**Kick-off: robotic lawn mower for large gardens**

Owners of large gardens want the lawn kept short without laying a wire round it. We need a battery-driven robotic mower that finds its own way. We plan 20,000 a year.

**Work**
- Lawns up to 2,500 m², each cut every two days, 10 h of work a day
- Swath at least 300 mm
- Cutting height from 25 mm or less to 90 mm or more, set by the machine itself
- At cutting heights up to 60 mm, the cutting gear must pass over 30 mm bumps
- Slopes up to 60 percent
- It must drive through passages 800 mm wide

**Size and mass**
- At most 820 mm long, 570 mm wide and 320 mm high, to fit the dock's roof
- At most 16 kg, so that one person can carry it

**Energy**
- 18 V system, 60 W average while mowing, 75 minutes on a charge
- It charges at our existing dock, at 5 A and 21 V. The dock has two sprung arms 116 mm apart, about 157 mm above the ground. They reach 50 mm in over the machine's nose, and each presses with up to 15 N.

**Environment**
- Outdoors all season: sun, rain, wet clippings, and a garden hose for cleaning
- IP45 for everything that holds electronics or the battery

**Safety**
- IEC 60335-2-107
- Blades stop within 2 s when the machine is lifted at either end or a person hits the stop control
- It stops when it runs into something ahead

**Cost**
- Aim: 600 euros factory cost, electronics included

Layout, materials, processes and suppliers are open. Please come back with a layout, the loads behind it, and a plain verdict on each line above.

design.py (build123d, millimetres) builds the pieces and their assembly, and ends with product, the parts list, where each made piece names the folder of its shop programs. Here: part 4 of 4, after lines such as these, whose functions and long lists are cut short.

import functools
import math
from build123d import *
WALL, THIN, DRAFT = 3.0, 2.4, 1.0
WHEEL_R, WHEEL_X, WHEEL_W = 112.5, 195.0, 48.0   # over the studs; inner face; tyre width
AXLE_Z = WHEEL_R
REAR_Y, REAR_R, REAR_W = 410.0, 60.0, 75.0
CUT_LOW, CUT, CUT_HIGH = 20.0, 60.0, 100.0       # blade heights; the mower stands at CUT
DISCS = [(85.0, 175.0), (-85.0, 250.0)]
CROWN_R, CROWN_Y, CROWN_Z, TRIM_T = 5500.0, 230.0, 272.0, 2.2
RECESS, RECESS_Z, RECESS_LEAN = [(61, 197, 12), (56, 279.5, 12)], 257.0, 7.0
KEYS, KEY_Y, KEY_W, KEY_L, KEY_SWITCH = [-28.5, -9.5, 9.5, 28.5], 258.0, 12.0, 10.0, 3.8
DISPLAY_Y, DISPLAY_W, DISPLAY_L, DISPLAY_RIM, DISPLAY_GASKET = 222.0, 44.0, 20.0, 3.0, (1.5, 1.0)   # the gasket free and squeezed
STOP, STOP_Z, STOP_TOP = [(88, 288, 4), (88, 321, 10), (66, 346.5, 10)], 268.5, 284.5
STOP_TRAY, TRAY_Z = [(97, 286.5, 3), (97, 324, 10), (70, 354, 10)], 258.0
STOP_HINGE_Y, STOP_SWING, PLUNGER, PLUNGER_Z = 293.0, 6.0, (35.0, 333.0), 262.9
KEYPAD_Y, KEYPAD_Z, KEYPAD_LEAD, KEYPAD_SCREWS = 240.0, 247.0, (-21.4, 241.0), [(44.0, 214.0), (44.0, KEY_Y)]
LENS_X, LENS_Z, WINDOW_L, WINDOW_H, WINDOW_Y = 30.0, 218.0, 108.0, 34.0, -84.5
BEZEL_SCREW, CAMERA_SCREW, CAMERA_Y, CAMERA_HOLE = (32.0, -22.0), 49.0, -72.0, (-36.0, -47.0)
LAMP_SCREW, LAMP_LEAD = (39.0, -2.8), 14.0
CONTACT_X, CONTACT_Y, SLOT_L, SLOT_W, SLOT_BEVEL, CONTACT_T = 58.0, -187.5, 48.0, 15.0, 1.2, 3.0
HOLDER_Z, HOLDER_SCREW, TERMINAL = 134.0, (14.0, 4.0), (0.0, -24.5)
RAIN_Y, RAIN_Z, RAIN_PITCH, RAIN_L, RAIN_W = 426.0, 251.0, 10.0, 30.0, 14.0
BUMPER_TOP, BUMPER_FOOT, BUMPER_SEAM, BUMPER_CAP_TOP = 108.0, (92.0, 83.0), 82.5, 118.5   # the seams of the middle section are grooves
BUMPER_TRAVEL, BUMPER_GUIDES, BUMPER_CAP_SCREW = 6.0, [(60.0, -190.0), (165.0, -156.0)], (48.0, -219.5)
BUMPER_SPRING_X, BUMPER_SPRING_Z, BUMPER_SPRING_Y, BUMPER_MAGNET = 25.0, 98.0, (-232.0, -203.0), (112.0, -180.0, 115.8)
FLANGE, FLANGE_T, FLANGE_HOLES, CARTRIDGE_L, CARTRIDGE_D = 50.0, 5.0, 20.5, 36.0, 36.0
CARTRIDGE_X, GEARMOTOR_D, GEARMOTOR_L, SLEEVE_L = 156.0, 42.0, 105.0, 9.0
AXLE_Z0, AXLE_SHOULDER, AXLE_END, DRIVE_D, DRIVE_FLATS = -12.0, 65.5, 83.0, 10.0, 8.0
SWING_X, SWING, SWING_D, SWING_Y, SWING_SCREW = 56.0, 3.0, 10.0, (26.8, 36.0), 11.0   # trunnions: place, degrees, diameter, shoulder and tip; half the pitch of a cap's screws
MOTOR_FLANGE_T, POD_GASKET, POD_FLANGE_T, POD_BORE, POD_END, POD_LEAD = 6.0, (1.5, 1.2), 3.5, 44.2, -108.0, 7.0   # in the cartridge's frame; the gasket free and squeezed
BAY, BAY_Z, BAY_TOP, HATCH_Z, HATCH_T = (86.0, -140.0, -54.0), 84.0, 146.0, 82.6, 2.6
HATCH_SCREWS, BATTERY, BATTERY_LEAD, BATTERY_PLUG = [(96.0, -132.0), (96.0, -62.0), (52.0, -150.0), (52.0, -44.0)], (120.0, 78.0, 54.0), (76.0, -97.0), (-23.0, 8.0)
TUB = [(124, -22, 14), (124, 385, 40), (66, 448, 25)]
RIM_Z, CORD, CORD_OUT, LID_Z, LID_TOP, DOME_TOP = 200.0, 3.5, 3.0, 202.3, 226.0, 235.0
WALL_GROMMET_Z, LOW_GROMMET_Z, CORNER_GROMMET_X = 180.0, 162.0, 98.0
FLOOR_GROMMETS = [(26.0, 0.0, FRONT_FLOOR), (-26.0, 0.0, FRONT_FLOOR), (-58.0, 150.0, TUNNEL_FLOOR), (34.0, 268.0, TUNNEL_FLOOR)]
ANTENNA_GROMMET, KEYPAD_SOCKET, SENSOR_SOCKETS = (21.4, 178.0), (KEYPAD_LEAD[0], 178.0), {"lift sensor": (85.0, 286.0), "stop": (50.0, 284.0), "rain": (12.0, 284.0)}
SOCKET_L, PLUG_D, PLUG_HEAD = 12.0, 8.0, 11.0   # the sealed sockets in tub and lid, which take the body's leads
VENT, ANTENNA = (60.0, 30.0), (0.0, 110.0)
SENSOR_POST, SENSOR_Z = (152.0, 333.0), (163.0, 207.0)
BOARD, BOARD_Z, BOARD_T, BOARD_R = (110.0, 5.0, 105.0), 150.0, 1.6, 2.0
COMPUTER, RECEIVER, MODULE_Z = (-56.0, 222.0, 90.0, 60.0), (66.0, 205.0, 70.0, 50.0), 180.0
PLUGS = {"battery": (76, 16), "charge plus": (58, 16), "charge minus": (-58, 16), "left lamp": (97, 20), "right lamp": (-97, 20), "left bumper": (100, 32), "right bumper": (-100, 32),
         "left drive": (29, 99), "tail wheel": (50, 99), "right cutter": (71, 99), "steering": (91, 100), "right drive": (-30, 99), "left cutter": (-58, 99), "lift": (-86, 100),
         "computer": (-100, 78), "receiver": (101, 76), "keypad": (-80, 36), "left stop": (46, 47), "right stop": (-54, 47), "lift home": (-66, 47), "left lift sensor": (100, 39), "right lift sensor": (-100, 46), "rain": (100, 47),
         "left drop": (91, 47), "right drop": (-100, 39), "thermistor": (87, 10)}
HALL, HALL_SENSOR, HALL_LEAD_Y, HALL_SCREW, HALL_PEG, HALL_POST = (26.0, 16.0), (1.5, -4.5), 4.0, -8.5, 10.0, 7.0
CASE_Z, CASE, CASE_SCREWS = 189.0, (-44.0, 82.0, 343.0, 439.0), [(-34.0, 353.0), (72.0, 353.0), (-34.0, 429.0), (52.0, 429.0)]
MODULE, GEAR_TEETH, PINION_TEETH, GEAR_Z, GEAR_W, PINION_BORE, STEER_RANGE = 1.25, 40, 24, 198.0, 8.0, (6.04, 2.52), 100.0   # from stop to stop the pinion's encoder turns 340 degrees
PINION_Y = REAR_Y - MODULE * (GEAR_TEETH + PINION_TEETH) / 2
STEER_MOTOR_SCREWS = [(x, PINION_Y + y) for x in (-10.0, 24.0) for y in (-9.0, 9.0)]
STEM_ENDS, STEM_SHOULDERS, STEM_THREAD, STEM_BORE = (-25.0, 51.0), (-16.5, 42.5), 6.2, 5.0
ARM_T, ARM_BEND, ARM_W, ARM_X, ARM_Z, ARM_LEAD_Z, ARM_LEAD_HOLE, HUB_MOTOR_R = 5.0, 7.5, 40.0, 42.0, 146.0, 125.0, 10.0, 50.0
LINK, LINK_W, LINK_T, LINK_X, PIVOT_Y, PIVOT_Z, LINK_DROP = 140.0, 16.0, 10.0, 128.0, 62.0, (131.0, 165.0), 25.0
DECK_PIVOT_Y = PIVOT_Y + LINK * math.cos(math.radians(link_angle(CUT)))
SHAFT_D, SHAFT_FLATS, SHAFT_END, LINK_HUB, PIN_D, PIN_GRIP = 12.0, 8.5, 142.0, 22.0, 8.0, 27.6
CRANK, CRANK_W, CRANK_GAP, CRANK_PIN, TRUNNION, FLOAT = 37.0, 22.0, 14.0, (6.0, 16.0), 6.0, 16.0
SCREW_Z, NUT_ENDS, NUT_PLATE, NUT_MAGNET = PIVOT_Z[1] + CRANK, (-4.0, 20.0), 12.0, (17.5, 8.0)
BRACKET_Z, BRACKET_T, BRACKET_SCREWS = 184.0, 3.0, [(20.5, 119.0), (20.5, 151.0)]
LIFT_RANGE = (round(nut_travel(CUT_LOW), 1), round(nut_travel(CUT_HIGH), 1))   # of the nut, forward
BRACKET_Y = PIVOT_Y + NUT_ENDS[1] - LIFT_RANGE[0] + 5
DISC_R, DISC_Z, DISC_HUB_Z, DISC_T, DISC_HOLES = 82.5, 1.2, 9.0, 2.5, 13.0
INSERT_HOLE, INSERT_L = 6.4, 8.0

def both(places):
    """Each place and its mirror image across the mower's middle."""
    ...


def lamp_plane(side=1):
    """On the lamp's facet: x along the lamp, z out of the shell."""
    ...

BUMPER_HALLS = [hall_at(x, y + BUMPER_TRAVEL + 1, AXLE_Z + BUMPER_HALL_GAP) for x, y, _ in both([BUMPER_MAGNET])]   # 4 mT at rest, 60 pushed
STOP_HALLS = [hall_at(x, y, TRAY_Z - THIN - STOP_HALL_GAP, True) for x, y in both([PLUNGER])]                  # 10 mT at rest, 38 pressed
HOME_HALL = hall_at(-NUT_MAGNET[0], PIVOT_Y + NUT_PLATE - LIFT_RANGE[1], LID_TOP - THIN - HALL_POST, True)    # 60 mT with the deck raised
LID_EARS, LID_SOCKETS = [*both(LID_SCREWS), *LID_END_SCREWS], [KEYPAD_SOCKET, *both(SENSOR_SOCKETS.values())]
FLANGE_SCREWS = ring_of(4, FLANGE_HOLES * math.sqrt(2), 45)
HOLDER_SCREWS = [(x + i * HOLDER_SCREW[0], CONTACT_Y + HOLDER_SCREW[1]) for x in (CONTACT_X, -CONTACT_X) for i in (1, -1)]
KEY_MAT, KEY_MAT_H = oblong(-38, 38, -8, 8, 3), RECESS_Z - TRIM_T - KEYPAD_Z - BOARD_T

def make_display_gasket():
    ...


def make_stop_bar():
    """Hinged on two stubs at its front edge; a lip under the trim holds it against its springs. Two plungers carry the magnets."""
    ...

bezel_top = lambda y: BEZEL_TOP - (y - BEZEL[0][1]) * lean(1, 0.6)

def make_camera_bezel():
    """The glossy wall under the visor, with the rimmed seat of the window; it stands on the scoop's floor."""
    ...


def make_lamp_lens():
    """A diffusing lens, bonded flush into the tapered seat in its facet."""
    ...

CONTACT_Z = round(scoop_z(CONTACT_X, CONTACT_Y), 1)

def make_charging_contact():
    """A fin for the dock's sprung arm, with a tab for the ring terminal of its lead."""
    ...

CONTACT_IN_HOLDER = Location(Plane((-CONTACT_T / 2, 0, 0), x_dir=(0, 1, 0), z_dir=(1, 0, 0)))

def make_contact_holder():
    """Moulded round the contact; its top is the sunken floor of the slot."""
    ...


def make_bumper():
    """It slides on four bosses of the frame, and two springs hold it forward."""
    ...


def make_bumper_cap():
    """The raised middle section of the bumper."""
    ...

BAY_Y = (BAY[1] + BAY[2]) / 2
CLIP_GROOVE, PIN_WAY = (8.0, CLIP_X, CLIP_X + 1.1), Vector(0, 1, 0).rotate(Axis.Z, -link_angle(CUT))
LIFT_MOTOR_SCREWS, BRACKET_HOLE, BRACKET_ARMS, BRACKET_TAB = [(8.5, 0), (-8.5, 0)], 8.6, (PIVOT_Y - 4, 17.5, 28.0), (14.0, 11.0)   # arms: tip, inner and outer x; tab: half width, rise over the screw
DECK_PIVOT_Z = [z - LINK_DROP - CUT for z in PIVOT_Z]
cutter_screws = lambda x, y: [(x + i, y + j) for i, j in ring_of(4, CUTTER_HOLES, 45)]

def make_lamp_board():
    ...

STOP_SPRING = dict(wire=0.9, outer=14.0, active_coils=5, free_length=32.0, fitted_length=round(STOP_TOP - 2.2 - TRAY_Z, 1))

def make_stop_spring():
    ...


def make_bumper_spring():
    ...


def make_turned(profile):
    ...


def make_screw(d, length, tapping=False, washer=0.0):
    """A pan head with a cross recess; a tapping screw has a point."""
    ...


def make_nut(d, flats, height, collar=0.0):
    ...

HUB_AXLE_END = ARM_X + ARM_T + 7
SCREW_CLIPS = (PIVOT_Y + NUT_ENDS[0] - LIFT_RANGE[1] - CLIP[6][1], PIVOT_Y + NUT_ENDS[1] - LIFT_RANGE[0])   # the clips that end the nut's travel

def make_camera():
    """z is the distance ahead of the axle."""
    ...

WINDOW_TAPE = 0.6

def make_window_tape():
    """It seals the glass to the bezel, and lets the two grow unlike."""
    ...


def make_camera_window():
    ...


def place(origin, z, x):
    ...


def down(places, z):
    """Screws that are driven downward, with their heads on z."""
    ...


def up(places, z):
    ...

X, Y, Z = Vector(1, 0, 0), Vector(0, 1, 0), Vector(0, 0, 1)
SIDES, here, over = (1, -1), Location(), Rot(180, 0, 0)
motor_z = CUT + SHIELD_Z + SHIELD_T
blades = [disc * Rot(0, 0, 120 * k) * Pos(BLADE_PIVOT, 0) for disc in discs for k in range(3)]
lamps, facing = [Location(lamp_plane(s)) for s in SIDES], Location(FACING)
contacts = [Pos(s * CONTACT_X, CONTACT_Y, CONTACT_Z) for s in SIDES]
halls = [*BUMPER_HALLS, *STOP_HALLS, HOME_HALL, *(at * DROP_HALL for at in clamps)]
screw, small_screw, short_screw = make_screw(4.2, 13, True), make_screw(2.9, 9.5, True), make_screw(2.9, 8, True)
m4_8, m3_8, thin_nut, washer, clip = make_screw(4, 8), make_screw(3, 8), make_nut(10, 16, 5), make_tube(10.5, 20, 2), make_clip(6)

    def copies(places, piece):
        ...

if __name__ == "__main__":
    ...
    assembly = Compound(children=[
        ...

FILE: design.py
        Pos(0, DISPLAY_Y, RECESS_Z - TRIM_T - DISPLAY_GASKET[1]) * make_display_gasket(),  # Display gasket-1
        *copies(up(both(KEYPAD_SCREWS), KEYPAD_Z), short_screw),  # Keypad screw
        here * make_stop_bar(),  # Stop bar-1
        *copies(down(both([PLUNGER]), TRAY_Z), make_stop_spring()),  # Stop spring
        here * make_camera_bezel(),  # Camera bezel-1
        *copies(down(both([BEZEL_SCREW]), bezel_top(BEZEL_SCREW[1]) - 0.08), small_screw),  # Bezel screw
        facing * make_camera(),  # Stereo camera-1

        *copies([facing * at for at in down(both([(LENS_X, 0)]), -WINDOW_Y - 4.1)], make_turned([(0, 0), (8, 0), (8, 1), (4.5, 1), (3, 1.7), (0, 1.9)])),  # Camera lens
        *copies([facing * at for at in up(both([(CAMERA_SCREW, 0)]), -CAMERA_Y - BOARD_T)], short_screw),  # Camera screw
        facing * Pos(0, 0, -WINDOW_Y - 2) * make_window_tape(),  # Window tape-1
        facing * Pos(0, 0, WINDOW_TAPE - WINDOW_Y - 2) * make_camera_window(),  # Camera window-1
        *copies(lamps, make_lamp_lens()),  # Lamp lens
        *copies([at * Pos(0, LAMP_SCREW[1], -8 - BOARD_T) for at in lamps], make_lamp_board()),  # Lamp board
        *copies([at * spot for at in lamps for spot in up(both([LAMP_SCREW]), -8 - BOARD_T)], short_screw),  # Lamp screw
        *copies([at * CONTACT_IN_HOLDER for at in contacts], make_charging_contact()),  # Charging contact
        *copies(contacts, make_contact_holder()),  # Contact holder
        *copies([at * CONTACT_IN_HOLDER * Pos(*TERMINAL, CONTACT_T) for at in contacts], m3_8),  # Terminal screw
        *copies([at * CONTACT_IN_HOLDER * Pos(*TERMINAL) * over for at in contacts], make_nut(3, 5.5, 2.4, 1.6)),  # Terminal nut
        *copies(up(HOLDER_SCREWS, HOLDER_Z), small_screw),  # Holder screw
        *copies(down(both([(RAIN_PITCH / 2, RAIN_Y)]), RAIN_Z), m3_8),  # Rain pin
        *copies(up(both([(RAIN_PITCH / 2, RAIN_Y)]), RAIN_Z - THIN), make_nut(3, 5.5, 2.4)),  # Rain pin nut
        here * make_bumper(),  # Bumper-1
        here * make_bumper_cap(),  # Bumper cap-1
        *copies(up(both([BUMPER_CAP_SCREW]), BUMPER_TOP - WALL), small_screw),  # Bumper cap screw
        *copies(up(both(BUMPER_GUIDES), BUMPER_TOP - WALL - 0.2), make_screw(4.2, 13, True, 14)),  # Guide screw
        *copies([place((s * BUMPER_SPRING_X, BUMPER_SPRING_Y[0], BUMPER_SPRING_Z), Y, X) for s in SIDES], make_bumper_spring()),  # Bumper spring
    ])

    def n(name, *numbers):
        """Copies by number: n("Nut", 2), or a run of them: n("Screw", 1, 4)."""
        return [f"{name}-{k}" for k in range(numbers[0], numbers[-1] + 1)]

    def made(name, material, finish, **more):
        return {name: {"folder": name.lower().replace(" ", "_"), "material": material, "finish": finish, **more}}

    def bought(what, *names, **more):
        return {name: {"bought": what, **more} for name in names}

    def thread(male, d, pitch, start, end):
        return {"male": male, "d": d, "pitch": pitch, "from": list(start), "to": list(end)}

    def tapped(d, pitch, places, z0, z1):
        return [thread(False, d, pitch, (x, y, z0), (x, y, z1)) for x, y in places]

    def put(names, way, travel, **more):
        return {"put": names, "from": list(way), "travel": travel, **more}

    def group(name, first, *steps):
        return {"group": name, "steps": [{"put": first}, *steps]}

    def hinge(name, on, moves, at, axis, **more):
        return {"name": name, "type": "hinge", "on": on, "moves": moves, "at": list(at), "axis": list(axis), **more}

    def lead(d, *corners, finish="black rubber"):
        """A cable through corners (x, y, z), or (x, y, z, body) off the chassis, bent round each at 3.3 diameters."""
        points, through = [Vector(c[:3]) for c in corners], []
        for k, p in enumerate(points):
            body = corners[k][3] if len(corners[k]) > 3 else "chassis"
            before, after = ((b - a).normalized() for a, b in (points[max(k - 1, 0):][:2], points[min(k, len(points) - 2):][:2]))
            back = 3.3 * d * math.tan(math.radians(before.get_angle(after)) / 2)
            for at, way in [(p - before * back, before), (p + after * back, after)][back < 0.5:]:
                through.append([body, [round(v, 1) for v in at], [round(v, 3) for v in way]])
        return {"d": d, "finish": finish, "through": through}

    def plug(name, z):
        """The two last corners of a cable: over its socket on the main board at this height, and in it."""
        return (*PLUGS[name], z), (*PLUGS[name], BOARD_Z + BOARD_T + 7)

    def hall_lead(at, reach):
        """The two first corners of a Hall board's cable: on its solder pads, and this far from the board's middle."""
        return [tuple((at * Pos(HALL_SENSOR[0], y, BOARD_T + 1.5)).position) for y in (HALL_LEAD_Y, reach)]

    # A socket's two cables: the body's lead ends in the plug's head, and the pigtail starts in the socket's foot
    wall_head, wall_foot = (lambda x, y=TUB[0][1] + end: (x, y, WALL_GROMMET_Z) for end in (1 - PLUG_HEAD, SOCKET_L - 1))
    lid_head, lid_foot = (lambda at, z=LID_TOP - end: (*at, z) for end in (4 - PLUG_HEAD, SOCKET_L - 2))

    GREY, BLACK, YELLOW = "#3a3b3d plastic", "#1d1e20 plastic", "#f7e017 plastic"
    HANDS = {1: "left", -1: "right"}

    # Electrics
    # Rails: 18 V from the pack through a 20 A fuse and the main switch, a MOSFET (12 A lasting); 5 V 3 A by a step-down converter; 3.3 V 0.5 A by a regulator.
    #   The on/off key closes the main switch and the controller holds it; switched off, bridges and modules are dead, and the pack gives only microamperes.
    #   The nose contacts feed 5 A at 21 V through a fuse, the charge switch and a diode into the pack; the controller reads the pack's thermistor by two more cores of its lead, and charges from 5 to 45 C.
    # 18 V: five three-phase bridges, 8 A peak each, for both front drives, the tail wheel and both cutters; their leads carry three phases and the Hall sensors.
    #   Two bridges, limited to 0.8 A for the steering and 0.4 A for the lift, so that a stall spares the gear and the nut's stops; their leads carry motor and encoder. Worm and lead screw lock themselves.
    # 5 V: vision computer (it feeds the camera), RTK receiver (it feeds the antenna), both lamps, the Hall sensors of the motors.
    # 3.3 V: controller, tilt sensor, keypad and display, rain pins, Hall switches of stop bar, bumper, wheel drop and lift home, both lift sensors.
    # Stop: each stop, bumper, drop and lift switch holds its line low while all is well, so any broken core reads as a stop.
    #   Lifted by handle, bumper or nose, a front wheel drops; lifted by the tail shell, a lift sensor is stretched. That, the stop bar, or a controller that halts or resets
    #   cuts off the commands to all drivers by gates; the three-phase bridges, which never sleep, then short their windings, and the discs stop within a second.
    #   The controller reads the switches too, and stays stopped until a key starts it. Near what the camera sees it slows to 0.15 m/s, from which the bumper's travel stops it.
    # The chassis' leads come with their grommets and are plugged before the lid goes on; the hub motor's comes with bare crimped contacts, which are threaded through nut,
    #   arm and stem and clicked into their housing in the tub. The body's leads are plugged into the sealed sockets from outside, while it hangs over the closed tub.
    # The lamp, keypad and Hall boards outside the tub are potted 2 mm deep once their leads are soldered, the keypad's from behind; the resin is left out of the model
    # A lead is drawn as one round cable on its shortest way: the cores, the plugs on the boards, the service loops and the clips on the way are left out
    gx, gy = ANTENNA_GROMMET
    cables = [
        lead(5, (BATTERY_LEAD[0], BAY_Y + BATTERY_PLUG[0] - 1, HATCH_Z + BATTERY_PLUG[1]), (BATTERY_LEAD[0], -62, HATCH_Z + BATTERY_PLUG[1]), (BATTERY_LEAD[0], -62, 124), (*BATTERY_LEAD, 124), (*BATTERY_LEAD, WALL_GROMMET_Z),
             *plug("battery", WALL_GROMMET_Z), finish="red rubber"),
        lead(3, (CAMERA_HOLE[0], CAMERA_Y + 10, LENS_Z + 4), (*CAMERA_HOLE, LENS_Z + 4), (*CAMERA_HOLE, WALL_GROMMET_Z), wall_head(CAMERA_HOLE[0])),
        lead(3, wall_foot(CAMERA_HOLE[0]), (CAMERA_HOLE[0], 120, WALL_GROMMET_Z), (CAMERA_HOLE[0], 160, 185), (CAMERA_HOLE[0], 197, 185)),
        lead(4, (HUB_AXLE_END - 1, REAR_Y, REAR_R, "steering"), (67, REAR_Y, REAR_R, "steering"), (67, REAR_Y, ARM_LEAD_Z, "steering"), (0, REAR_Y, ARM_LEAD_Z, "steering"), (0, REAR_Y, 205, "steering"),
             (0, REAR_Y, 228), (24, 386, 228), (46, 364, 208), (74, 330, 208), *plug("tail wheel", 208)),
        lead(4, (63, PINION_Y, CASE_Z - 12.5), (98, PINION_Y, CASE_Z - 12.5), (98, 335, CASE_Z - 12.5), (98, 305, 198), *plug("steering", 198)),
        lead(3, (0, BRACKET_Y + BRACKET_T + 62, SCREW_Z), (0, 180, SCREW_Z), (-86, 180, SCREW_Z), *plug("lift", SCREW_Z)),
        lead(4, (-92, COMPUTER[1] - 25, 185), (-92, 180, 185), (-99, 140, 188), *plug("computer", 188)),
        lead(3, (88, RECEIVER[1] - 20, 185), (88, 165, 185), (88, 74, 185), *plug("receiver", 185)),
        lead(2.5, (0, ANTENNA[1] + 33, 240), (0, 155, 240), (gx, 165, 240), (gx, gy, 240), (gx, gy, 212), (50, gy, 212), (50, 195, 205), (50, 200, 187)),
        lead(3, (*KEYPAD_LEAD, KEYPAD_Z - 0.5), lid_head(KEYPAD_LEAD), lid_head(KEYPAD_SOCKET)),
        lead(3, lid_foot(KEYPAD_SOCKET), (-92, 150, 210), *plug("keypad", 210)),
        lead(2.5, *hall_lead(HOME_HALL, 16), (-40, 34, 213.5), *plug("lift home", 213.5)),
    ]
    for s in SIDES:
        hand, lamp, drop = HANDS[s], lamp_plane(s), s * BATTERY_LEAD[0]
        (x, y), (gx, gy, _), (dx, dy, _) = DISCS[s < 0], FLOOR_GROMMETS[2 + (s < 0)], FLOOR_GROMMETS[s < 0]
        corner, (stop, raised, rain) = s * CORNER_GROMMET_X, (both([SENSOR_SOCKETS[name]])[s < 0] for name in ("stop", "lift sensor", "rain"))
        back, pole = [tuple(lamp.from_local_coords((LAMP_LEAD, LAMP_SCREW[1], -depth))) for depth in (9, 24)], "red rubber" if s > 0 else "black rubber"
        cables += [
            lead(5, (s * (CARTRIDGE_X - GEARMOTOR_L + 1), dy, AXLE_Z + POD_LEAD, f"{hand} drive"), (dx, dy, AXLE_Z + POD_LEAD), (dx, dy, 177), *plug(f"{hand} drive", 177)),
            lead(5, (x - s * 27, y, motor_z + 4, "deck"), (x - s * 62, y, motor_z + 4, "deck"), (x - s * 90, (y + gy) / 2, motor_z + 30, "deck"), (gx, gy, 140), (gx, gy, 204), *([(44, 230, 204)] if s < 0 else []), *plug(f"{hand} cutter", 204)),
            lead(3, (s * CONTACT_X, CONTACT_Y + 3, CONTACT_Z + TERMINAL[1]), (s * CONTACT_X, -160, CONTACT_Z + TERMINAL[1]), (s * CONTACT_X, -150, 152), (s * CONTACT_X, -110, 154), (s * CONTACT_X, -60, WALL_GROMMET_Z),
                 wall_head(s * CONTACT_X), finish=pole),
            lead(3, wall_foot(s * CONTACT_X), *plug("charge plus" if s > 0 else "charge minus", WALL_GROMMET_Z), finish=pole),
            lead(2.5, *back, (corner, -150, 135), (corner, -60, WALL_GROMMET_Z), wall_head(corner)),
            lead(2.5, wall_foot(corner), *plug(f"{hand} lamp", WALL_GROMMET_Z)),
            lead(2.5, *hall_lead(BUMPER_HALLS[s < 0], 20), (s * 110, -110, 140), (corner, -55, LOW_GROMMET_Z), (corner, -8, LOW_GROMMET_Z), (s * 104, 10, 174), *plug(f"{hand} bumper", 174)),
            lead(2.5, *hall_lead(halls[5 + (s < 0)], 20), (s * 168, -45, 152), (s * 110, -45, 152), (drop, -45, LOW_GROMMET_Z), (drop, -10, LOW_GROMMET_Z), (s * 90, 12, 180), *plug(f"{hand} drop", 180)),
            lead(2.5, *hall_lead(STOP_HALLS[s < 0], 18), (stop[0], 298, 244), lid_head(stop)),
            lead(2.5, lid_foot(stop), (stop[0], 265, 214), *plug(f"{hand} stop", 214)),
            lead(2, (s * 144, SENSOR_POST[1], 204), (s * 137, 326, 211), (s * 130, 316, 218), (s * 123.5, 308, 226), (s * 112, 300, 237), lid_head(raised)),
            lead(2, lid_foot(raised), (s * 100, 250, 212), *plug(f"{hand} lift sensor", 212)),
            lead(1.5, (s * RAIN_PITCH / 2, RAIN_Y - 2, 246.5), (s * RAIN_PITCH / 2, 410, 241), (rain[0], 370, 241), (rain[0], 302, 241), lid_head(rain)),
            lead(1.5, lid_foot(rain), (84 + s, 235, 216), *plug("rain", 216)),
        ]

    def cartridge_steps(k, way):
        """Bearings are pressed onto their shaft by their inner rings; the cartridge, with its seal, slides over them."""
        rings = lambda i: n("Bearing inner ring", i) + n("Bearing outer ring", i)
        return [put(rings(2 * k - 1), -way, 45), put(rings(2 * k), way, 70), put([f"@cartridge {k}"], way, 90)]

    def lamp_steps(k, out):
        return [put(n("Lamp lens", k), out, 25), put(n("Lamp board", k), -out, 110), put(n("Lamp screw", 2 * k - 1, 2 * k), -out, 110)]

    order = [group(f"cartridge {k}", n("Bearing cartridge", k), put(n("Shaft seal", k), way, 40)) for k, way in enumerate((-X, X, Z), 1)]
    for k, s in enumerate(SIDES, 1):
        hand, out = HANDS[s], X * s
        order += [
            group(f"{hand} gearmotor", n("Drive gearmotor", k) + n("Drive output", k), put(n("Spigot O-ring", k), out, 10), put(n("Motor gasket", k), -out, 105)),
            group(f"{hand} housing", n("Motor housing", k), put(n("Magnet", 5 + k), out, 10), put(n("Motor grommet", 4 + k), -out, 10)),
            group(f"{hand} drive", n("Wheel axle", k), *cartridge_steps(k, out), put([f"@{hand} gearmotor"], -out, 30), put([f"@{hand} housing"], -out, 110), put(n("Gearmotor screw", 4 * k - 3, 4 * k), -out, 20)),
            group(f"{hand} wheel", n("Wheel rim", k), put(n("Tyre", k), out, 60)),
            group(f"{hand} disc", n("Cutting disc", k), put(n("Blade insert", 3 * k - 2, 3 * k), Z, 12), put(n("Blade", 3 * k - 2, 3 * k), -Z, 10), put(n("Blade screw", 3 * k - 2, 3 * k), -Z, 12)),
            group(f"{hand} contact", n("Charging contact", k), put(n("Contact holder", k), Z, 40), put(n("Terminal screw", k), X, 12), put(n("Terminal nut", k), -X, 12)),
            group(f"{hand} bush", n("Lift bush", k), put(n("Bush O-ring", k), -out, 10)),
        ]
    order += [
        group("nut", n("Magnet", 5), put(n("Lift nut", 1), -Y, 30)),
        group("lift", n("Lift bracket", 1), put(n("Lift gearmotor", 1) + n("Lead screw", 1), Y, 62), put(n("Lift motor screw, thread lock", 1, 2), -Y, 10), put(n("Stop clip", 2), Z, 15), put(["@nut"], -Y, 50), put(n("Stop clip", 1), Z, 15)),
        group("steering", n("Steering stem", 1), *cartridge_steps(3, -Z), put(n("Steering O-ring", 1), -Z, 50), put(n("Steering case", 1), Z, 40), put(n("Cartridge screw", 1, 4), Z, 12), put(n("Steering gearmotor", 1) + n("Steering output", 1), -Z, 30),
              put(n("Steering motor screw", 1, 4), Z, 12), put(n("Steering gear", 1), Z, 35), put(n("Stem washer", 1), Z, 12), put(n("Stem nut", 1), Z, 12), put(n("Stem grommet", 1), -Z, 12), put(n("Steering pinion", 1), Z, 15), put(n("Pinion clip", 1), -X.rotate(Axis.Z, 180 / PINION_TEETH), 15)),
        group("tail wheel", n("Hub motor stator", 1) + n("Hub motor rotor", 1), put(n("Rear tyre", 1), -X, 80)),
        group("lid", n("Lid", 1), put(n("Lid grommet", 1), -Z, 35), put(n("Lid socket", 1, 7), Z, 15), put(n("Vent gasket", 1), Z, 10), put(n("Vent", 1), Z, 10), put(n("Hall board", 5), -Z, 40), put(n("Hall screw", 5), -Z, 10), put(n("Satellite antenna", 1), Z, 10), put(n("Antenna screw", 1, 2), Z, 10)),
        group("frame", n("Front frame", 1), put(n("Grommet", 6), -Z, 70), put(["@left drive"], Z, 40), put(["@right drive"], Z, 40), put(n("Swing cap", 1, 4), Z, 30), put(n("Swing cap screw", 1, 8), Z, 16),
              put(n("Drive clamp", 1, 2), Z, 40), put(n("Clamp screw", 1, 4), Z, 16), put(n("Hall board", 1, 2) + n("Hall board", 6, 7), Z, 10), put(n("Hall screw", 1, 2) + n("Hall screw", 6, 7), Z, 10)),
        group("deck", n("Deck shield", 1), put(n("Cutter motor", 1, 2) + n("Cutter shaft", 1, 2), Z, 30), put(n("Cutter motor screw, thread lock", 1, 8), -Z, 12), put(n("Motor cap", 1, 2), Z, 50), put(n("Motor cap screw", 1, 4), -Z, 16),
              put(n("Disc hub", 1, 2), -Z, 25), put(n("Hub clip", 1), -X, 14), put(n("Hub clip", 2), X, 14), put(n("Hub set screw", 1), X, 16), put(n("Hub set screw", 2), -X, 16), put(["@left disc"], -Z, 20), put(["@right disc"], -Z, 20), put(n("Disc screw", 1, 6), -Z, 12),
              put(n("Lower link", 1, 2), Z, 70), put(n("Link pin", 3), X, 65), put(n("Link pin", 4), -X, 65), put(n("Pin clip", 3, 4), Z, 15)),
        group("camera", n("Stereo camera", 1), put(n("Camera lens", 1, 2), -Y, 10)),
        group("bezel", n("Camera bezel", 1), put(["@camera"], Y, 60), put(n("Camera screw", 1, 2), Y, 10), put(n("Window tape", 1), -Y, 10), put(n("Camera window", 1), -Y, 10)),
        group("keypad", n("Keypad board", 1), put(n("Display", 1), Z, 10), put(n("Display gasket", 1), Z, 10), put(n("Key mat", 1), Z, 10)),
        group("panel", n("Centre panel", 1), put(n("Badge", 1), Z, 10), put(["@keypad"], -Z, 20), put(n("Keypad screw", 1, 4), -Z, 10)),
        group("stop bar", n("Stop bar", 1), put(n("Magnet", 1, 2), -Z, 10)),
        group("cover", n("Top cover", 1), put(n("Stop spring", 1, 2), Z, 30), put(["@stop bar"], Z, 50), put(n("Trim frame", 1), Z, 25), put(["@panel"], Z, 35), put(n("Trim screw", 1, 12), -Z, 10),
              put(n("Hall board", 3, 4), -Z, 10), put(n("Hall screw", 3, 4), -Z, 10)),
        group("tail", n("Tail shell", 1), put(n("Rain pin", 1, 2), Z, 12), put(n("Rain pin nut", 1, 2), -Z, 10), put(n("Lift sensor", 1, 2), -Z, 15)),
        group("body", n("Nose shell", 1), *lamp_steps(1, lamp_plane(1).z_dir), *lamp_steps(2, lamp_plane(-1).z_dir), put(["@left contact"], -Z, 40), put(["@right contact"], -Z, 40), put(n("Holder screw", 1, 4), -Z, 12),
              put(["@bezel"], Z, 70), put(n("Bezel screw", 1, 2), Z, 12), put(["@tail"], Y, 120), put(["@cover"], Z, 40), put(n("Cover screw", 1, 6), -Z, 16)),
        group("bumper", n("Bumper", 1), put(n("Magnet", 3, 4), Z, 10), put(n("Bumper cap", 1), Z, 10), put(n("Bumper cap screw", 1, 2), -Z, 12)),
        group("battery", n("Battery", 1), put(n("Battery pad", 1), Z, 10)),
        group("hatch", n("Battery hatch", 1), put(n("Hatch gasket", 1), Z, 20)),
        {"put": n("Tub", 1)},
        put(n("Grommet", 1, 5) + n("Wall socket", 1, 5), -Y, 15), put(n("Motor grommet", 1, 4), -Z, 10),
        put(n("Sink gasket", 1, 2), -Z, 30), put(n("Heat sink", 1, 2), -Z, 40), put(n("Sink screw", 1, 4), -Z, 12), put(n("Thermal pad", 1, 2), Z, 60),
        put(n("Main board", 1), Z, 60), put(n("Board screw", 1, 8), Z, 10), put(n("Vision computer", 1) + n("RTK receiver", 1), Z, 30), put(n("Module screw", 1, 8), Z, 10),
        put(n("Lift crank", 1), Z, 50), put(n("Lift shaft", 1), X, 290), put(n("Shaft O-ring", 1), X, 25), put(n("Shaft O-ring", 2), -X, 25), put(["@left bush"], X, 30), put(["@right bush"], -X, 30), put(n("Crank pin", 1), Z, 55),
        put(["@lift"], Z, 40), put(n("Bracket screw", 1, 4), Z, 16), put(["@steering"], Z, 70), put(n("Case screw", 1, 4), Z, 16),
        put(n("Seal sleeve", 3), -Z, 25), put(n("Rear arm", 1), -Z, 20), put(n("Arm grommet", 1), X, 12), put(n("Stem washer", 2), -Z, 12), put(n("Stem nut", 2), -Z, 12), put(["@tail wheel"], -X, 30), put(n("Hub motor nut", 1), X, 12),
        put(n("Upper link", 1), X, 20), put(n("Upper link", 2), -X, 20), put(n("Shaft clip", 1, 2), -Z, 15),
        put(["@deck"], -Z, 90), put(n("Link pin", 1) + n("Link pin", 5), X, 80), put(n("Link pin", 2) + n("Link pin", 6), -X, 80), put(n("Pin clip", 1, 2), -Z, 15), put(n("Pin clip", 5, 6), Z, 15),
        put(["@frame"], -Z, 100), put(n("Tub screw", 1, 6), -Z, 16), put(n("Left wheel housing", 1) + n("Right wheel housing", 1), Z, 60), put(n("Housing screw", 1, 4), Z, 16),
        # The chassis' leads are plugged in the open tub; then it is shut, and tried for leaks
        put(n("Lid cord", 1), Z, 10), put(["@lid"], Z, 40), put(n("Lid screw", 1, len(LID_EARS)), Z, 16), put(n("Body plug", 1, 5), -Y.rotate(Axis.X, DRAFT), 12), put(n("Body plug", 6, 12), Z, 12),
        put(["@body"], Z, 210), put(n("Nose screw", 1, 4), -Z, 110), put(n("Lift sensor screw", 1, 2), -Z, 125),
        put(["@bumper"], -Z, 30), put(n("Guide screw", 1, 4), -Z, 16), put(n("Bumper spring", 1, 2), -Z, 20),
        put(["@battery"], -Z, 70), put(["@hatch"], -Z, 25), put(n("Hatch screw", 1, 8), -Z, 16),
    ]
    for k, s in enumerate(SIDES, 1):
        order += [put(names, X * s, 70) for names in (n("Seal sleeve", k), n("Wheel adapter", k), [f"@{HANDS[s]} wheel"], n("Wheel washer", k), n("Wheel nut", k), n("Wheel cap", k), n("Wheel ring", k))]

    DRIVE_PARTS = ("Motor housing", "Drive gearmotor", "Motor gasket", "Spigot O-ring", "Bearing cartridge", "Shaft seal")
    WHEEL_PARTS = ("Drive output", "Wheel axle", "Seal sleeve", "Wheel adapter", "Wheel rim", "Tyre", "Wheel washer", "Wheel nut", "Wheel cap", "Wheel ring")
    DRIVE = "brushless motor 42 mm 18 V 35 W with planetary gear 100:1 and Hall encoder"
    STEERER = "DC motor 18 V 6 W with self-locking worm gear 360:1, absolute magnetic encoder and suppression"
    HUB = "geared brushless hub motor 100 mm 18 V 25 W 30:1 with Hall encoder and sealed bearings"
    LIFTER = "DC motor 25 mm 18 V 4 W with spur gear 100:1, Hall encoder, suppression and Tr8x2 lead screw"
    CUTTER = "closed brushless motor 56 mm 18 V 50 W 2800 rpm IP65 with Hall encoder, shaft seal and two sealed 608 bearings"
    screw_face = BRACKET_Y + BRACKET_T

    product = {
        "name": "robotic lawn mower",
        "yearly": 20000,
        "pieces": {
            **made("Nose shell", "ASA", GREY), **made("Tail shell", "ASA", GREY), **made("Top cover", "ASA", GREY), **made("Centre panel", "ASA", GREY),
            **made("Trim frame", "ASA", YELLOW), **made("Badge", "aluminium 1050-H14", "aluminium"), **made("Key mat", "silicone", "#55575a rubber"),
            **made("Stop bar", "PC-ABS", "#c4203c plastic"), **made("Camera bezel", "PC", "#0c0c0e plastic"), **made("Lamp lens", "PC", "white plastic"),
            **made("Charging contact", "brass C260", "nickel"), **made("Contact holder", "PA6-GF30", BLACK), **made("Bumper", "PC-ABS", "#2f3032 plastic"), **made("Bumper cap", "PC-ABS", GREY),
            **made("Wheel rim", "PP", BLACK), **made("Tyre", "rubber EPDM", "#28292b rubber"), **made("Wheel ring", "ASA", YELLOW), **made("Wheel cap", "ASA", GREY),
            **made("Wheel adapter", "sintered stainless steel", "stainless steel"), **made("Rear tyre", "rubber EPDM", "black rubber"),
            **made("Tub", "PP", BLACK), **made("Lid", "PP", BLACK), **made("Front frame", "PP-GF30", BLACK), **made("Drive clamp", "PA6-GF30", BLACK), **made("Battery hatch", "PP", BLACK),
            **made("Motor housing", "PA6-GF30", BLACK), **made("Swing cap", "PA6-GF30", BLACK),
            **made("Left wheel housing", "PP", BLACK), **made("Right wheel housing", "PP", BLACK), **made("Hatch gasket", "foam", "black foam"), **made("Sink gasket", "foam", "black foam"), **made("Display gasket", "foam", "black foam"), **made("Heat sink", "aluminium A380", "aluminium"),
            **made("Bearing cartridge", "aluminium A380", "aluminium", threads=tapped(4, 0.7, FLANGE_SCREWS, 0, FLANGE_T)),
            **made("Wheel axle", "stainless steel 303", "stainless steel", threads=[thread(True, 10, 1.5, (0, 0, AXLE_END), (0, 0, AXLE_SHOULDER + 2.5))]),
            **made("Steering stem", "stainless steel 303", "stainless steel", threads=[thread(True, 10, 1.5, (0, 0, end), (0, 0, end - math.copysign(STEM_THREAD, end))) for end in STEM_ENDS]),
            **made("Steering case", "PA6-GF30", BLACK), **made("Steering gear", "acetal (POM)", "white plastic"), **made("Steering pinion", "sintered steel", "steel"), **made("Rear arm", "structural steel S355", "zinc steel"),
            **made("Upper link", "PA6-GF30", BLACK), **made("Lower link", "PA6-GF30", BLACK), **made("Lift crank", "PA6-GF30", BLACK),
            **made("Lift shaft", "stainless steel 303", "stainless steel", threads=[thread(False, CRANK_PIN[0], 1, PIN_WAY * (SHAFT_D / 2), PIN_WAY * (-SHAFT_D / 2))]),
            **made("Link pin", "stainless steel 304", "stainless steel"), **made("Lift bracket", "structural steel S355", "zinc steel"), **made("Lift bush", "acetal (POM)", "white plastic"),
            **made("Lift nut", "acetal (POM)", "white plastic", threads=[thread(False, 8, 2, (0, 0, NUT_ENDS[0]), (0, 0, NUT_ENDS[1]))]),
            **made("Deck shield", "PP", BLACK), **made("Motor cap", "PP", BLACK), **made("Cutting disc", "PA6-GF30", BLACK), **made("Disc hub", "aluminium 6061-T6", "aluminium"), **made("Blade", "stainless steel 420", "stainless steel"),
            **made("Stop spring", "stainless steel 304", "stainless steel"), **made("Bumper spring", "stainless steel 304", "stainless steel"),
            **made("Main board", "FR4", "green"), **made("Keypad board", "FR4", "green"), **made("Lamp board", "FR4", "white"), **made("Hall board", "FR4", "green"),
            # Machine screws, set screws and thin nuts come with a locking patch. Bought units are drawn by their outsides, a bearing as two plain rings
            **bought("TAPPING 4.2x13", "Lid screw", "Tub screw", "Housing screw", "Hatch screw", "Clamp screw", "Swing cap screw", "Case screw", "Bracket screw", "Motor cap screw", "Nose screw", "Cover screw", finish="stainless steel"),
            **bought("TAPPING 2.9x9.5", "Sink screw", "Bezel screw", "Holder screw", "Bumper cap screw", finish="stainless steel"),
            **bought("TAPPING 2.9x8", "Board screw", "Module screw", "Antenna screw", "Hall screw", "Trim screw", "Keypad screw", "Camera screw", "Lamp screw", finish="stainless steel"),
            **bought("ISO7045 M4x8", "Cartridge screw", "Cutter motor screw, thread lock", "Disc screw", "Lift sensor screw", finish="stainless steel"),
            **bought("ISO7045 M4x16", "Gearmotor screw", finish="stainless steel"), **bought("ISO7045 M3x8", "Steering motor screw", "Lift motor screw, thread lock", "Rain pin", "Terminal screw", finish="stainless steel"), **bought("ISO10511 M3", "Terminal nut", finish="stainless steel"),
            **bought("ISO4026 M4x12", "Hub set screw"), **bought("ISO4032 M3", "Rain pin nut", finish="stainless steel"), **bought("ISO7040 M10", "Wheel nut", finish="stainless steel"),
            **bought("ISO4035 M10", "Stem nut", "Hub motor nut", finish="stainless steel"), **bought("ISO7089 M10", "Wheel washer", "Stem washer", finish="stainless steel"),
            **bought("DIN6799 4", "Pinion clip"), **bought("DIN6799 6", "Pin clip", "Stop clip", "Hub clip"), **bought("DIN6799 8", "Shaft clip"), **bought("MAGNET 6x3", "Magnet"),
            **bought("ball bearing 6001-2RS", "Bearing inner ring", finish="steel", grams=7), **bought("ball bearing 6001-2RS", "Bearing outer ring", finish="steel", grams=15),
            **bought("washer-head screw for plastics 4.2 x 13, stainless", "Guide screw", finish="stainless steel", grams=2.6, threads=[thread(True, 4.2, -1.89, (0, 0, 0), (0, 0, -13))]),
            **bought("mower blade shoulder screw M4, stainless, with thread lock", "Blade screw", finish="stainless steel", grams=2, threads=[thread(True, 4, 0.7, (0, 0, -DISC_Z), (0, 0, -DISC_Z - 6))]),
            **bought("flanged heat-set insert M4 x 8, knurl 7.1 for a 6.4 hole", "Blade insert", finish="brass", grams=1.6, threads=tapped(4, 0.7, [(0, 0)], 0, INSERT_L + 0.8)),
            **bought("radial shaft seal 16 x 24 x 5", "Shaft seal", finish="black rubber", material="rubber NBR", grams=2),
            **bought("seal sleeve 12 x 16 x 9 with lead-in, ground stainless", "Seal sleeve", finish="stainless steel", grams=6),
            **bought("ORING 15.5x1.5", "Bush O-ring", finish="black rubber", material="rubber NBR"), **bought("ORING 9x1.8", "Shaft O-ring", finish="black rubber", material="rubber NBR"),
            **bought("ORING 25.5x1.5", "Spigot O-ring", finish="black rubber", material="rubber NBR"), **bought("ORING 35.5x2", "Steering O-ring", finish="black rubber", material="rubber NBR"),
            **bought("flat gasket 42 x 50 x 1.5", "Motor gasket", finish="black rubber", material="rubber EPDM", grams=1),
            **bought("slotted headless screw with shank ISO 2342 M6 x 16, with thread lock", "Crank pin", finish="stainless steel", grams=3, threads=[thread(True, CRANK_PIN[0], 1, (0, 0, 0), (0, 0, -CRANK_PIN[1] / 2))]),
            **bought("membrane cable grommet 6 x 12 for 3 mm wall, IP67", "Grommet", finish="black rubber", material="rubber EPDM", grams=1),
            **bought("membrane cable grommet 6 x 18 for 3 mm wall, IP67", "Motor grommet", finish="black rubber", material="rubber EPDM", grams=2),
            **bought("membrane cable grommet 6 x 12 for 2.4 mm wall, IP67", "Lid grommet", finish="black rubber", material="rubber EPDM", grams=1),
            **bought("keyed push-in socket IP67, 1 to 8 poles, 8 A, moulded on its pigtail, for a 12 hole in a 3 mm wall", "Wall socket", finish="black rubber", material="TPE", grams=3),
            **bought("keyed push-in socket IP67, 1 to 8 poles, moulded on its pigtail, for a 12 hole in a 2.4 mm wall", "Lid socket", finish="black rubber", material="TPE", grams=3),
            **bought("keyed sealed plug IP67, 1 to 8 poles, moulded on its lead", "Body plug", finish=BLACK, grams=3),
            **bought("cable grommet 5 x 10 for 5 mm plate", "Arm grommet", finish="black rubber", material="rubber EPDM", grams=1),
            **bought("sealing grommet for a 4 mm cable in a 5 mm bore", "Stem grommet", finish="grey rubber", material="silicone", grams=0.2),
            **bought("closed-cell EPDM sponge cord 3.5 mm, joined to a ring", "Lid cord", finish="black foam", material="foam", grams=7),
            **bought("snap-in membrane vent 12 mm IP67", "Vent", finish=BLACK, grams=2), **bought("flat gasket 12 x 17 x 1", "Vent gasket", finish="black rubber", material="rubber EPDM", grams=0.2),
            **bought("self-adhesive thermal pad 48 x 17 x 1.5", "Thermal pad", finish="grey rubber", material="silicone", grams=2),
            **bought("self-adhesive foam pad 100 x 50 x 9", "Battery pad", finish="black foam", material="foam", grams=4),
            **bought("lithium-ion battery pack 18 V 5 Ah with protection board, fuse, thermistor and socket", "Battery", finish="blue plastic", grams=800),
            **bought("vision computer module 5 V 5 W with heat sink", "Vision computer", finish="black anodised aluminium", grams=130),
            **bought("RTK receiver and radio module 5 V 1 W", "RTK receiver", finish="green", grams=35),
            **bought("active multi-band GNSS antenna on its ground plane", "Satellite antenna", finish="white plastic", grams=110),
            **bought("stereo camera module, 60 mm base, 5 V, sealed", "Stereo camera", finish="aluminium", grams=60),
            **bought("wide-angle camera lens 16 mm", "Camera lens", finish="#08080a plastic", grams=1),
            **bought("toughened glass window 108 x 34 x 2", "Camera window", finish="clear", material="glass", grams=17),
            **bought("die-cut acrylic foam tape 108 x 34 x 0.6, adhesive both sides", "Window tape", finish="black foam", material="foam", grams=0.5),
            **bought("LCD module 50 x 26 with sealed cover glass, I2C, 3.3 V", "Display", finish="#15181c plastic", grams=11),
            **bought("lift sensor post with spring, bellows and Hall switch that is closed at rest, 3.3 V", "Lift sensor", finish="black rubber", grams=22,
                     threads=[thread(False, 4, 0.7, (0, 0, 0), (0, 0, 8)), thread(True, 4.2, -1.89, (0, 0, SENSOR_Z[1] - SENSOR_Z[0]), (0, 0, SENSOR_Z[1] - SENSOR_Z[0] + 9))]),
            **bought(DRIVE, "Drive gearmotor", finish="steel", grams=740), **bought(DRIVE, "Drive output", finish="steel", grams=60),
            **bought(STEERER, "Steering gearmotor", finish="zinc steel", grams=180, threads=tapped(3, 0.5, [(x, y - PINION_Y) for x, y in STEER_MOTOR_SCREWS], 0, -8)), **bought(STEERER, "Steering output", finish="steel", grams=6),
            **bought(HUB, "Hub motor stator", finish="steel", grams=520, threads=[thread(True, 10, 1.5, (0, 0, HUB_AXLE_END), (0, 0, ARM_X + ARM_T - 0.5))]), **bought(HUB, "Hub motor rotor", finish="black paint", grams=480),
            **bought(LIFTER, "Lift gearmotor", finish="zinc steel", grams=100, threads=tapped(3, 0.5, LIFT_MOTOR_SCREWS, 0, -7)),

            **bought(LIFTER, "Lead screw", finish="stainless steel", grams=20, threads=[thread(True, 8, 2, (0, 0, screw_face - SCREW_CLIPS[1]), (0, 0, screw_face - SCREW_CLIPS[0] + 2))]),
            **bought(CUTTER, "Cutter motor", finish="aluminium", grams=290, threads=tapped(4, 0.7, cutter_screws(0, 0), 0, 9)), **bought(CUTTER, "Cutter shaft", finish="steel", grams=110),
        },
        "bodies": {
            # The body counts as part of the chassis, though its tail gives a few millimetres on the lift sensors' springs when it is lifted
            "chassis": n("Tub", 1),
            **{f"{HANDS[s]} drive": [f"{name}-{k}" for name in DRIVE_PARTS] + n("Bearing outer ring", 2 * k - 1, 2 * k) + n("Gearmotor screw", 4 * k - 3, 4 * k) + n("Motor grommet", 4 + k) + n("Magnet", 5 + k) for k, s in enumerate(SIDES, 1)},
            **{f"{HANDS[s]} wheel": [f"{name}-{k}" for name in WHEEL_PARTS] + n("Bearing inner ring", 2 * k - 1, 2 * k) for k, s in enumerate(SIDES, 1)},
            "steering": [f"{name}-1" for name in ("Steering stem", "Stem grommet", "Steering gear", "Rear arm", "Arm grommet", "Hub motor stator", "Hub motor nut")] + n("Seal sleeve", 3) + n("Stem washer", 1, 2) + n("Stem nut", 1, 2) + n("Bearing inner ring", 5, 6),
            "pinion": n("Steering pinion", 1) + n("Steering output", 1) + n("Pinion clip", 1),
            "tail wheel": n("Hub motor rotor", 1) + n("Rear tyre", 1),
            "lead screw": n("Lead screw", 1) + n("Stop clip", 1, 2),
            "lift nut": n("Lift nut", 1) + n("Magnet", 5),
            "lift crank": n("Lift crank", 1),
            "upper links": n("Lift shaft", 1) + n("Crank pin", 1) + n("Upper link", 1, 2) + n("Shaft clip", 1, 2) + n("Shaft O-ring", 1, 2),
            **{f"{HANDS[s]} lower link": n("Lower link", k) for k, s in enumerate(SIDES, 1)},
            "deck": n("Deck shield", 1) + n("Cutter motor", 1, 2) + n("Cutter motor screw, thread lock", 1, 8) + n("Motor cap", 1, 2) + n("Motor cap screw", 1, 4) + n("Link pin", 3, 6) + n("Pin clip", 3, 6),
            **{f"{HANDS[s]} disc": [f"{name}-{k}" for name in ("Cutter shaft", "Disc hub", "Hub set screw", "Hub clip", "Cutting disc")] + [c for name in ("Disc screw", "Blade insert", "Blade screw") for c in n(name, 3 * k - 2, 3 * k)] for k, s in enumerate(SIDES, 1)},
            **{f"blade {k}": n("Blade", k) for k in range(1, 7)},
            "bumper": n("Bumper", 1) + n("Bumper cap", 1) + n("Bumper cap screw", 1, 2) + n("Magnet", 3, 4),
            "stop bar": n("Stop bar", 1) + n("Magnet", 1, 2),
        },
        "joins": [
            # Of these presses, the tyres are stretched over the rims' keys, the inserts are set with heat, and the stem's grommet and the plugs are pushed in
            *([f"Bearing inner ring-{k}", shaft, "press"] for k, shaft in enumerate(["Wheel axle-1"] * 2 + ["Wheel axle-2"] * 2 + ["Steering stem-1"] * 2, 1)),
            *([f"Shaft seal-{k}", f"Bearing cartridge-{k}", "press"] for k in (1, 2, 3)),
            # Retaining compound shuts the way for water under the seals' sleeves
            *([f"Seal sleeve-{k}", shaft, "glue"] for k, shaft in enumerate(("Wheel axle-1", "Wheel axle-2", "Steering stem-1"), 1)),
            *([f"{a}-{k}", f"{b}-{k}", how] for k in (1, 2) for a, b, how in (("Tyre", "Wheel rim", "press"), ("Wheel ring", "Wheel rim", "snap"), ("Contact holder", "Charging contact", "overmould"), ("Thermal pad", "Heat sink", "glue"))),
            *([f"{a}-{k}", f"{b}-1", how] for k in (1, 2) for a, b, how in (("Lamp lens", "Nose shell", "glue"), ("Camera lens", "Stereo camera", "glue"), ("Lift bush", "Tub", "press"))),
            *([f"Blade insert-{k}", f"Cutting disc-{(k + 2) // 3}", "press"] for k in range(1, 7)),
            *([f"Magnet-{k}", holder, "glue"] for k, holder in enumerate(["Stop bar-1"] * 2 + ["Bumper-1"] * 2, 1)), ["Lift nut-1", "Magnet-5", "overmould"],
            *([f"Magnet-{5 + k}", f"Motor housing-{k}", "glue"] for k in (1, 2)),
            *([f"Body plug-{k}", socket, "press"] for k, socket in enumerate(n("Wall socket", 1, 5) + n("Lid socket", 1, 7), 1)),
            ["Badge-1", "Centre panel-1", "glue"], ["Window tape-1", "Camera bezel-1", "glue"], ["Camera window-1", "Window tape-1", "glue"], ["Display-1", "Keypad board-1", "solder"], ["Battery pad-1", "Battery-1", "glue"],
            ["Vent-1", "Lid-1", "snap"], ["Stem grommet-1", "Steering stem-1", "press"], ["Rear tyre-1", "Hub motor rotor-1", "glue"],
        ],
        "joints": [
            # The mower's weight keeps each drive against its clamp; off the lawn it drops by its own, and its switch opens after 5 mm at the wheel
            *(hinge(f"{HANDS[s]} wheel drop", "chassis", f"{HANDS[s]} drive", (s * SWING_X, 0, AXLE_Z), Y * s, range=[0, SWING], lifted=True, holds_by="load") for s in SIDES),
            *(hinge(f"{HANDS[s]} wheel", f"{HANDS[s]} drive", f"{HANDS[s]} wheel", (s * WHEEL_X, 0, AXLE_Z), X) for s in SIDES),
            # The controller ends the steering's range; two posts under the tub stand 2 degrees beyond it
            hinge("steering", "chassis", "steering", (0, REAR_Y, CASE_Z), Z, range=[-STEER_RANGE, STEER_RANGE]),
            hinge("pinion", "chassis", "pinion", (0, PINION_Y, CASE_Z), Z),
            hinge("tail wheel", "steering", "tail wheel", (0, REAR_Y, REAR_R), X),
            # The nut's 22 mm raise the blades from 20 to 100 mm; the deck hangs on the crank, and floats up over a bump
            {"name": "deck lift", "type": "slide", "on": "chassis", "moves": "lift nut", "at": [0, PIVOT_Y, SCREW_Z], "axis": list(-Y), "range": list(LIFT_RANGE)},
            hinge("lead screw", "chassis", "lead screw", (0, screw_face, SCREW_Z), Y),
            hinge("lift crank", "chassis", "lift crank", (0, PIVOT_Y, PIVOT_Z[1]), X),
            hinge("deck float", "lift crank", "upper links", (0, PIVOT_Y, PIVOT_Z[1]), X, range=[0, FLOAT]),
            hinge("deck level", "upper links", "deck", (0, DECK_PIVOT_Y, CUT + DECK_PIVOT_Z[1]), X),
            *(hinge(f"{HANDS[s]} lower link", "chassis", f"{HANDS[s]} lower link", (s * LINK_X, PIVOT_Y, PIVOT_Z[0]), X) for s in SIDES),
            *(hinge(f"{HANDS[s]} disc", "deck", f"{HANDS[s]} disc", (*at, CUT), Z) for s, at in zip(SIDES, DISCS)),
            *(hinge(f"blade {k}", f"{HANDS[1 if k < 4 else -1]} disc", f"blade {k}", at.position, Z) for k, at in enumerate(blades, 1)),
            # A knock at one corner also skews the bumper in its slots
            {"name": "bumper", "type": "slide", "on": "chassis", "moves": "bumper", "at": [0, BUMPER_GUIDES[0][1], BUMPER_TOP], "axis": list(Y), "range": [0, BUMPER_TRAVEL]},
            hinge("stop bar", "chassis", "stop bar", (0, STOP_HINGE_Y, STOP_Z), -X, range=[0, STOP_SWING]),
        ],
        "stops": [
            *({"joint": f"{HANDS[s]} wheel drop", "at": at, "between": [f"Bearing cartridge-{k}", stop]} for k, s in enumerate(SIDES, 1) for at, stop in ((0, f"Drive clamp-{k}"), (SWING, "Front frame-1"))),
            {"joint": "deck lift", "at": LIFT_RANGE[0], "between": ["Lift nut-1", "Stop clip-2"]}, {"joint": "deck lift", "at": LIFT_RANGE[1], "between": ["Lift nut-1", "Stop clip-1"]},
            *({"joint": "deck float", "at": at, "between": ["Crank pin-1", "Lift crank-1"]} for at in (0, FLOAT)),
            *({"joint": "bumper", "at": at, "between": ["Bumper-1", "Front frame-1"]} for at in (0, BUMPER_TRAVEL)),
            {"joint": "stop bar", "at": 0, "between": ["Stop bar-1", "Trim frame-1"]}, {"joint": "stop bar", "at": STOP_SWING, "between": ["Stop bar-1", "Top cover-1"]},
        ],
        "loops": [
            *({"between": [f"{HANDS[s]} lower link", "deck"], "at": [s * LINK_X, DECK_PIVOT_Y, CUT + DECK_PIVOT_Z[0]], "axis": list(X)} for s in SIDES),
            {"between": ["lift crank", "lift nut"], "type": "slot", "at": [0, PIVOT_Y, SCREW_Z], "axis": list(X), "along": list(Z)},
        ],
        "couples": [
            {"follows": "pinion", "drive": "steering", "ratio": -GEAR_TEETH / PINION_TEETH, "between": ["Steering pinion-1", "Steering gear-1"]},
            {"follows": "lead screw", "drive": "deck lift", "ratio": 180, "between": ["Lead screw-1", "Lift nut-1"]},
        ],
        "followers": [{"joint": "deck float", "between": ["Crank pin-1", "Lift crank-1"], "toward": -1}],
        "limbs": [{"name": f"key {k}", "of": "Key mat-1", "box": [[x - KEY_W / 2 - 0.1, -KEY_L / 2 - 0.1, KEY_SWITCH - 0.1], [x + KEY_W / 2 + 0.1, KEY_L / 2 + 0.1, KEY_MAT_H + 4]], "at": [x, KEY_Y - KEY_L / 2 - 1.5, KEYPAD_Z + BOARD_T + KEY_MAT_H], "axis": list(-X), "range": [0, 4.5]}
                  for k, x in enumerate(KEYS, 1)],
        "springs": [
            *({"copy": f"Stop spring-{k}", "from": ["chassis", [x, y, TRAY_Z]], "to": ["stop bar", [x, y, TRAY_Z + STOP_SPRING["fitted_length"]]]} for k, (x, y) in enumerate(both([PLUNGER]), 1)),
            *({"copy": f"Bumper spring-{k}", "from": ["chassis", [s * BUMPER_SPRING_X, BUMPER_SPRING_Y[1], BUMPER_SPRING_Z]], "to": ["bumper", [s * BUMPER_SPRING_X, BUMPER_SPRING_Y[0], BUMPER_SPRING_Z]]} for k, s in enumerate(SIDES, 1)),
        ],
        "drives": [
            *({"joint": f"{HANDS[s]} wheel", "by": n("Drive gearmotor", k) + n("Drive output", k), "rated": 6, "peak": 12, "speed": 240} for k, s in enumerate(SIDES, 1)),
            {"joint": "steering", "by": ["Steering gearmotor-1", "Steering output-1"], "rated": 2, "peak": 4, "speed": 60},
            {"joint": "tail wheel", "by": ["Hub motor stator-1", "Hub motor rotor-1"], "rated": 2.5, "peak": 5, "speed": 450},
            {"joint": "deck lift", "by": ["Lift gearmotor-1", "Lead screw-1"], "rated": 150, "peak": 300, "speed": 1.7},
            *({"joint": f"{HANDS[s]} disc", "by": n("Cutter motor", k) + n("Cutter shaft", k), "rated": 0.17, "peak": 0.35, "speed": 16800} for k, s in enumerate(SIDES, 1)),
        ],
        "rolls": {"along": list(-Y), "wheels": [["left wheel", "Tyre-1"], ["right wheel", "Tyre-2"], ["tail wheel", "Rear tyre-1"]]},
        "cables": cables,
        "order": order,
        "show": [
            {"light": True, "seconds": 0.3},
            {"move": {"deck lift": LIFT_RANGE[0] + 3, "left disc": 720, "right disc": -720}, "seconds": 1},
            {"move": {"roll": 450, "left disc": 3600, "right disc": -3600}, "seconds": 2, "steady": True},
            {"move": {"bumper": BUMPER_TRAVEL, "left disc": 3960, "right disc": -3960}, "seconds": 0.3},
            {"move": {"roll": 250, "bumper": 0, "deck lift": LIFT_RANGE[1] - 1, "left disc": 4680, "right disc": -4680}, "seconds": 1.2},
            {"move": {"steering": 80}, "seconds": 0.8},
            {"move": {"steering": 0, "deck lift": 0, "stop bar": STOP_SWING}, "seconds": 0.8},
        ],
        "spec": {"size": [510, 735, 270], "grams": 14400, "volts": 18, "watts": 60, "run_hours": 1.25, "ip": 45, "use": "outdoor"},
    }
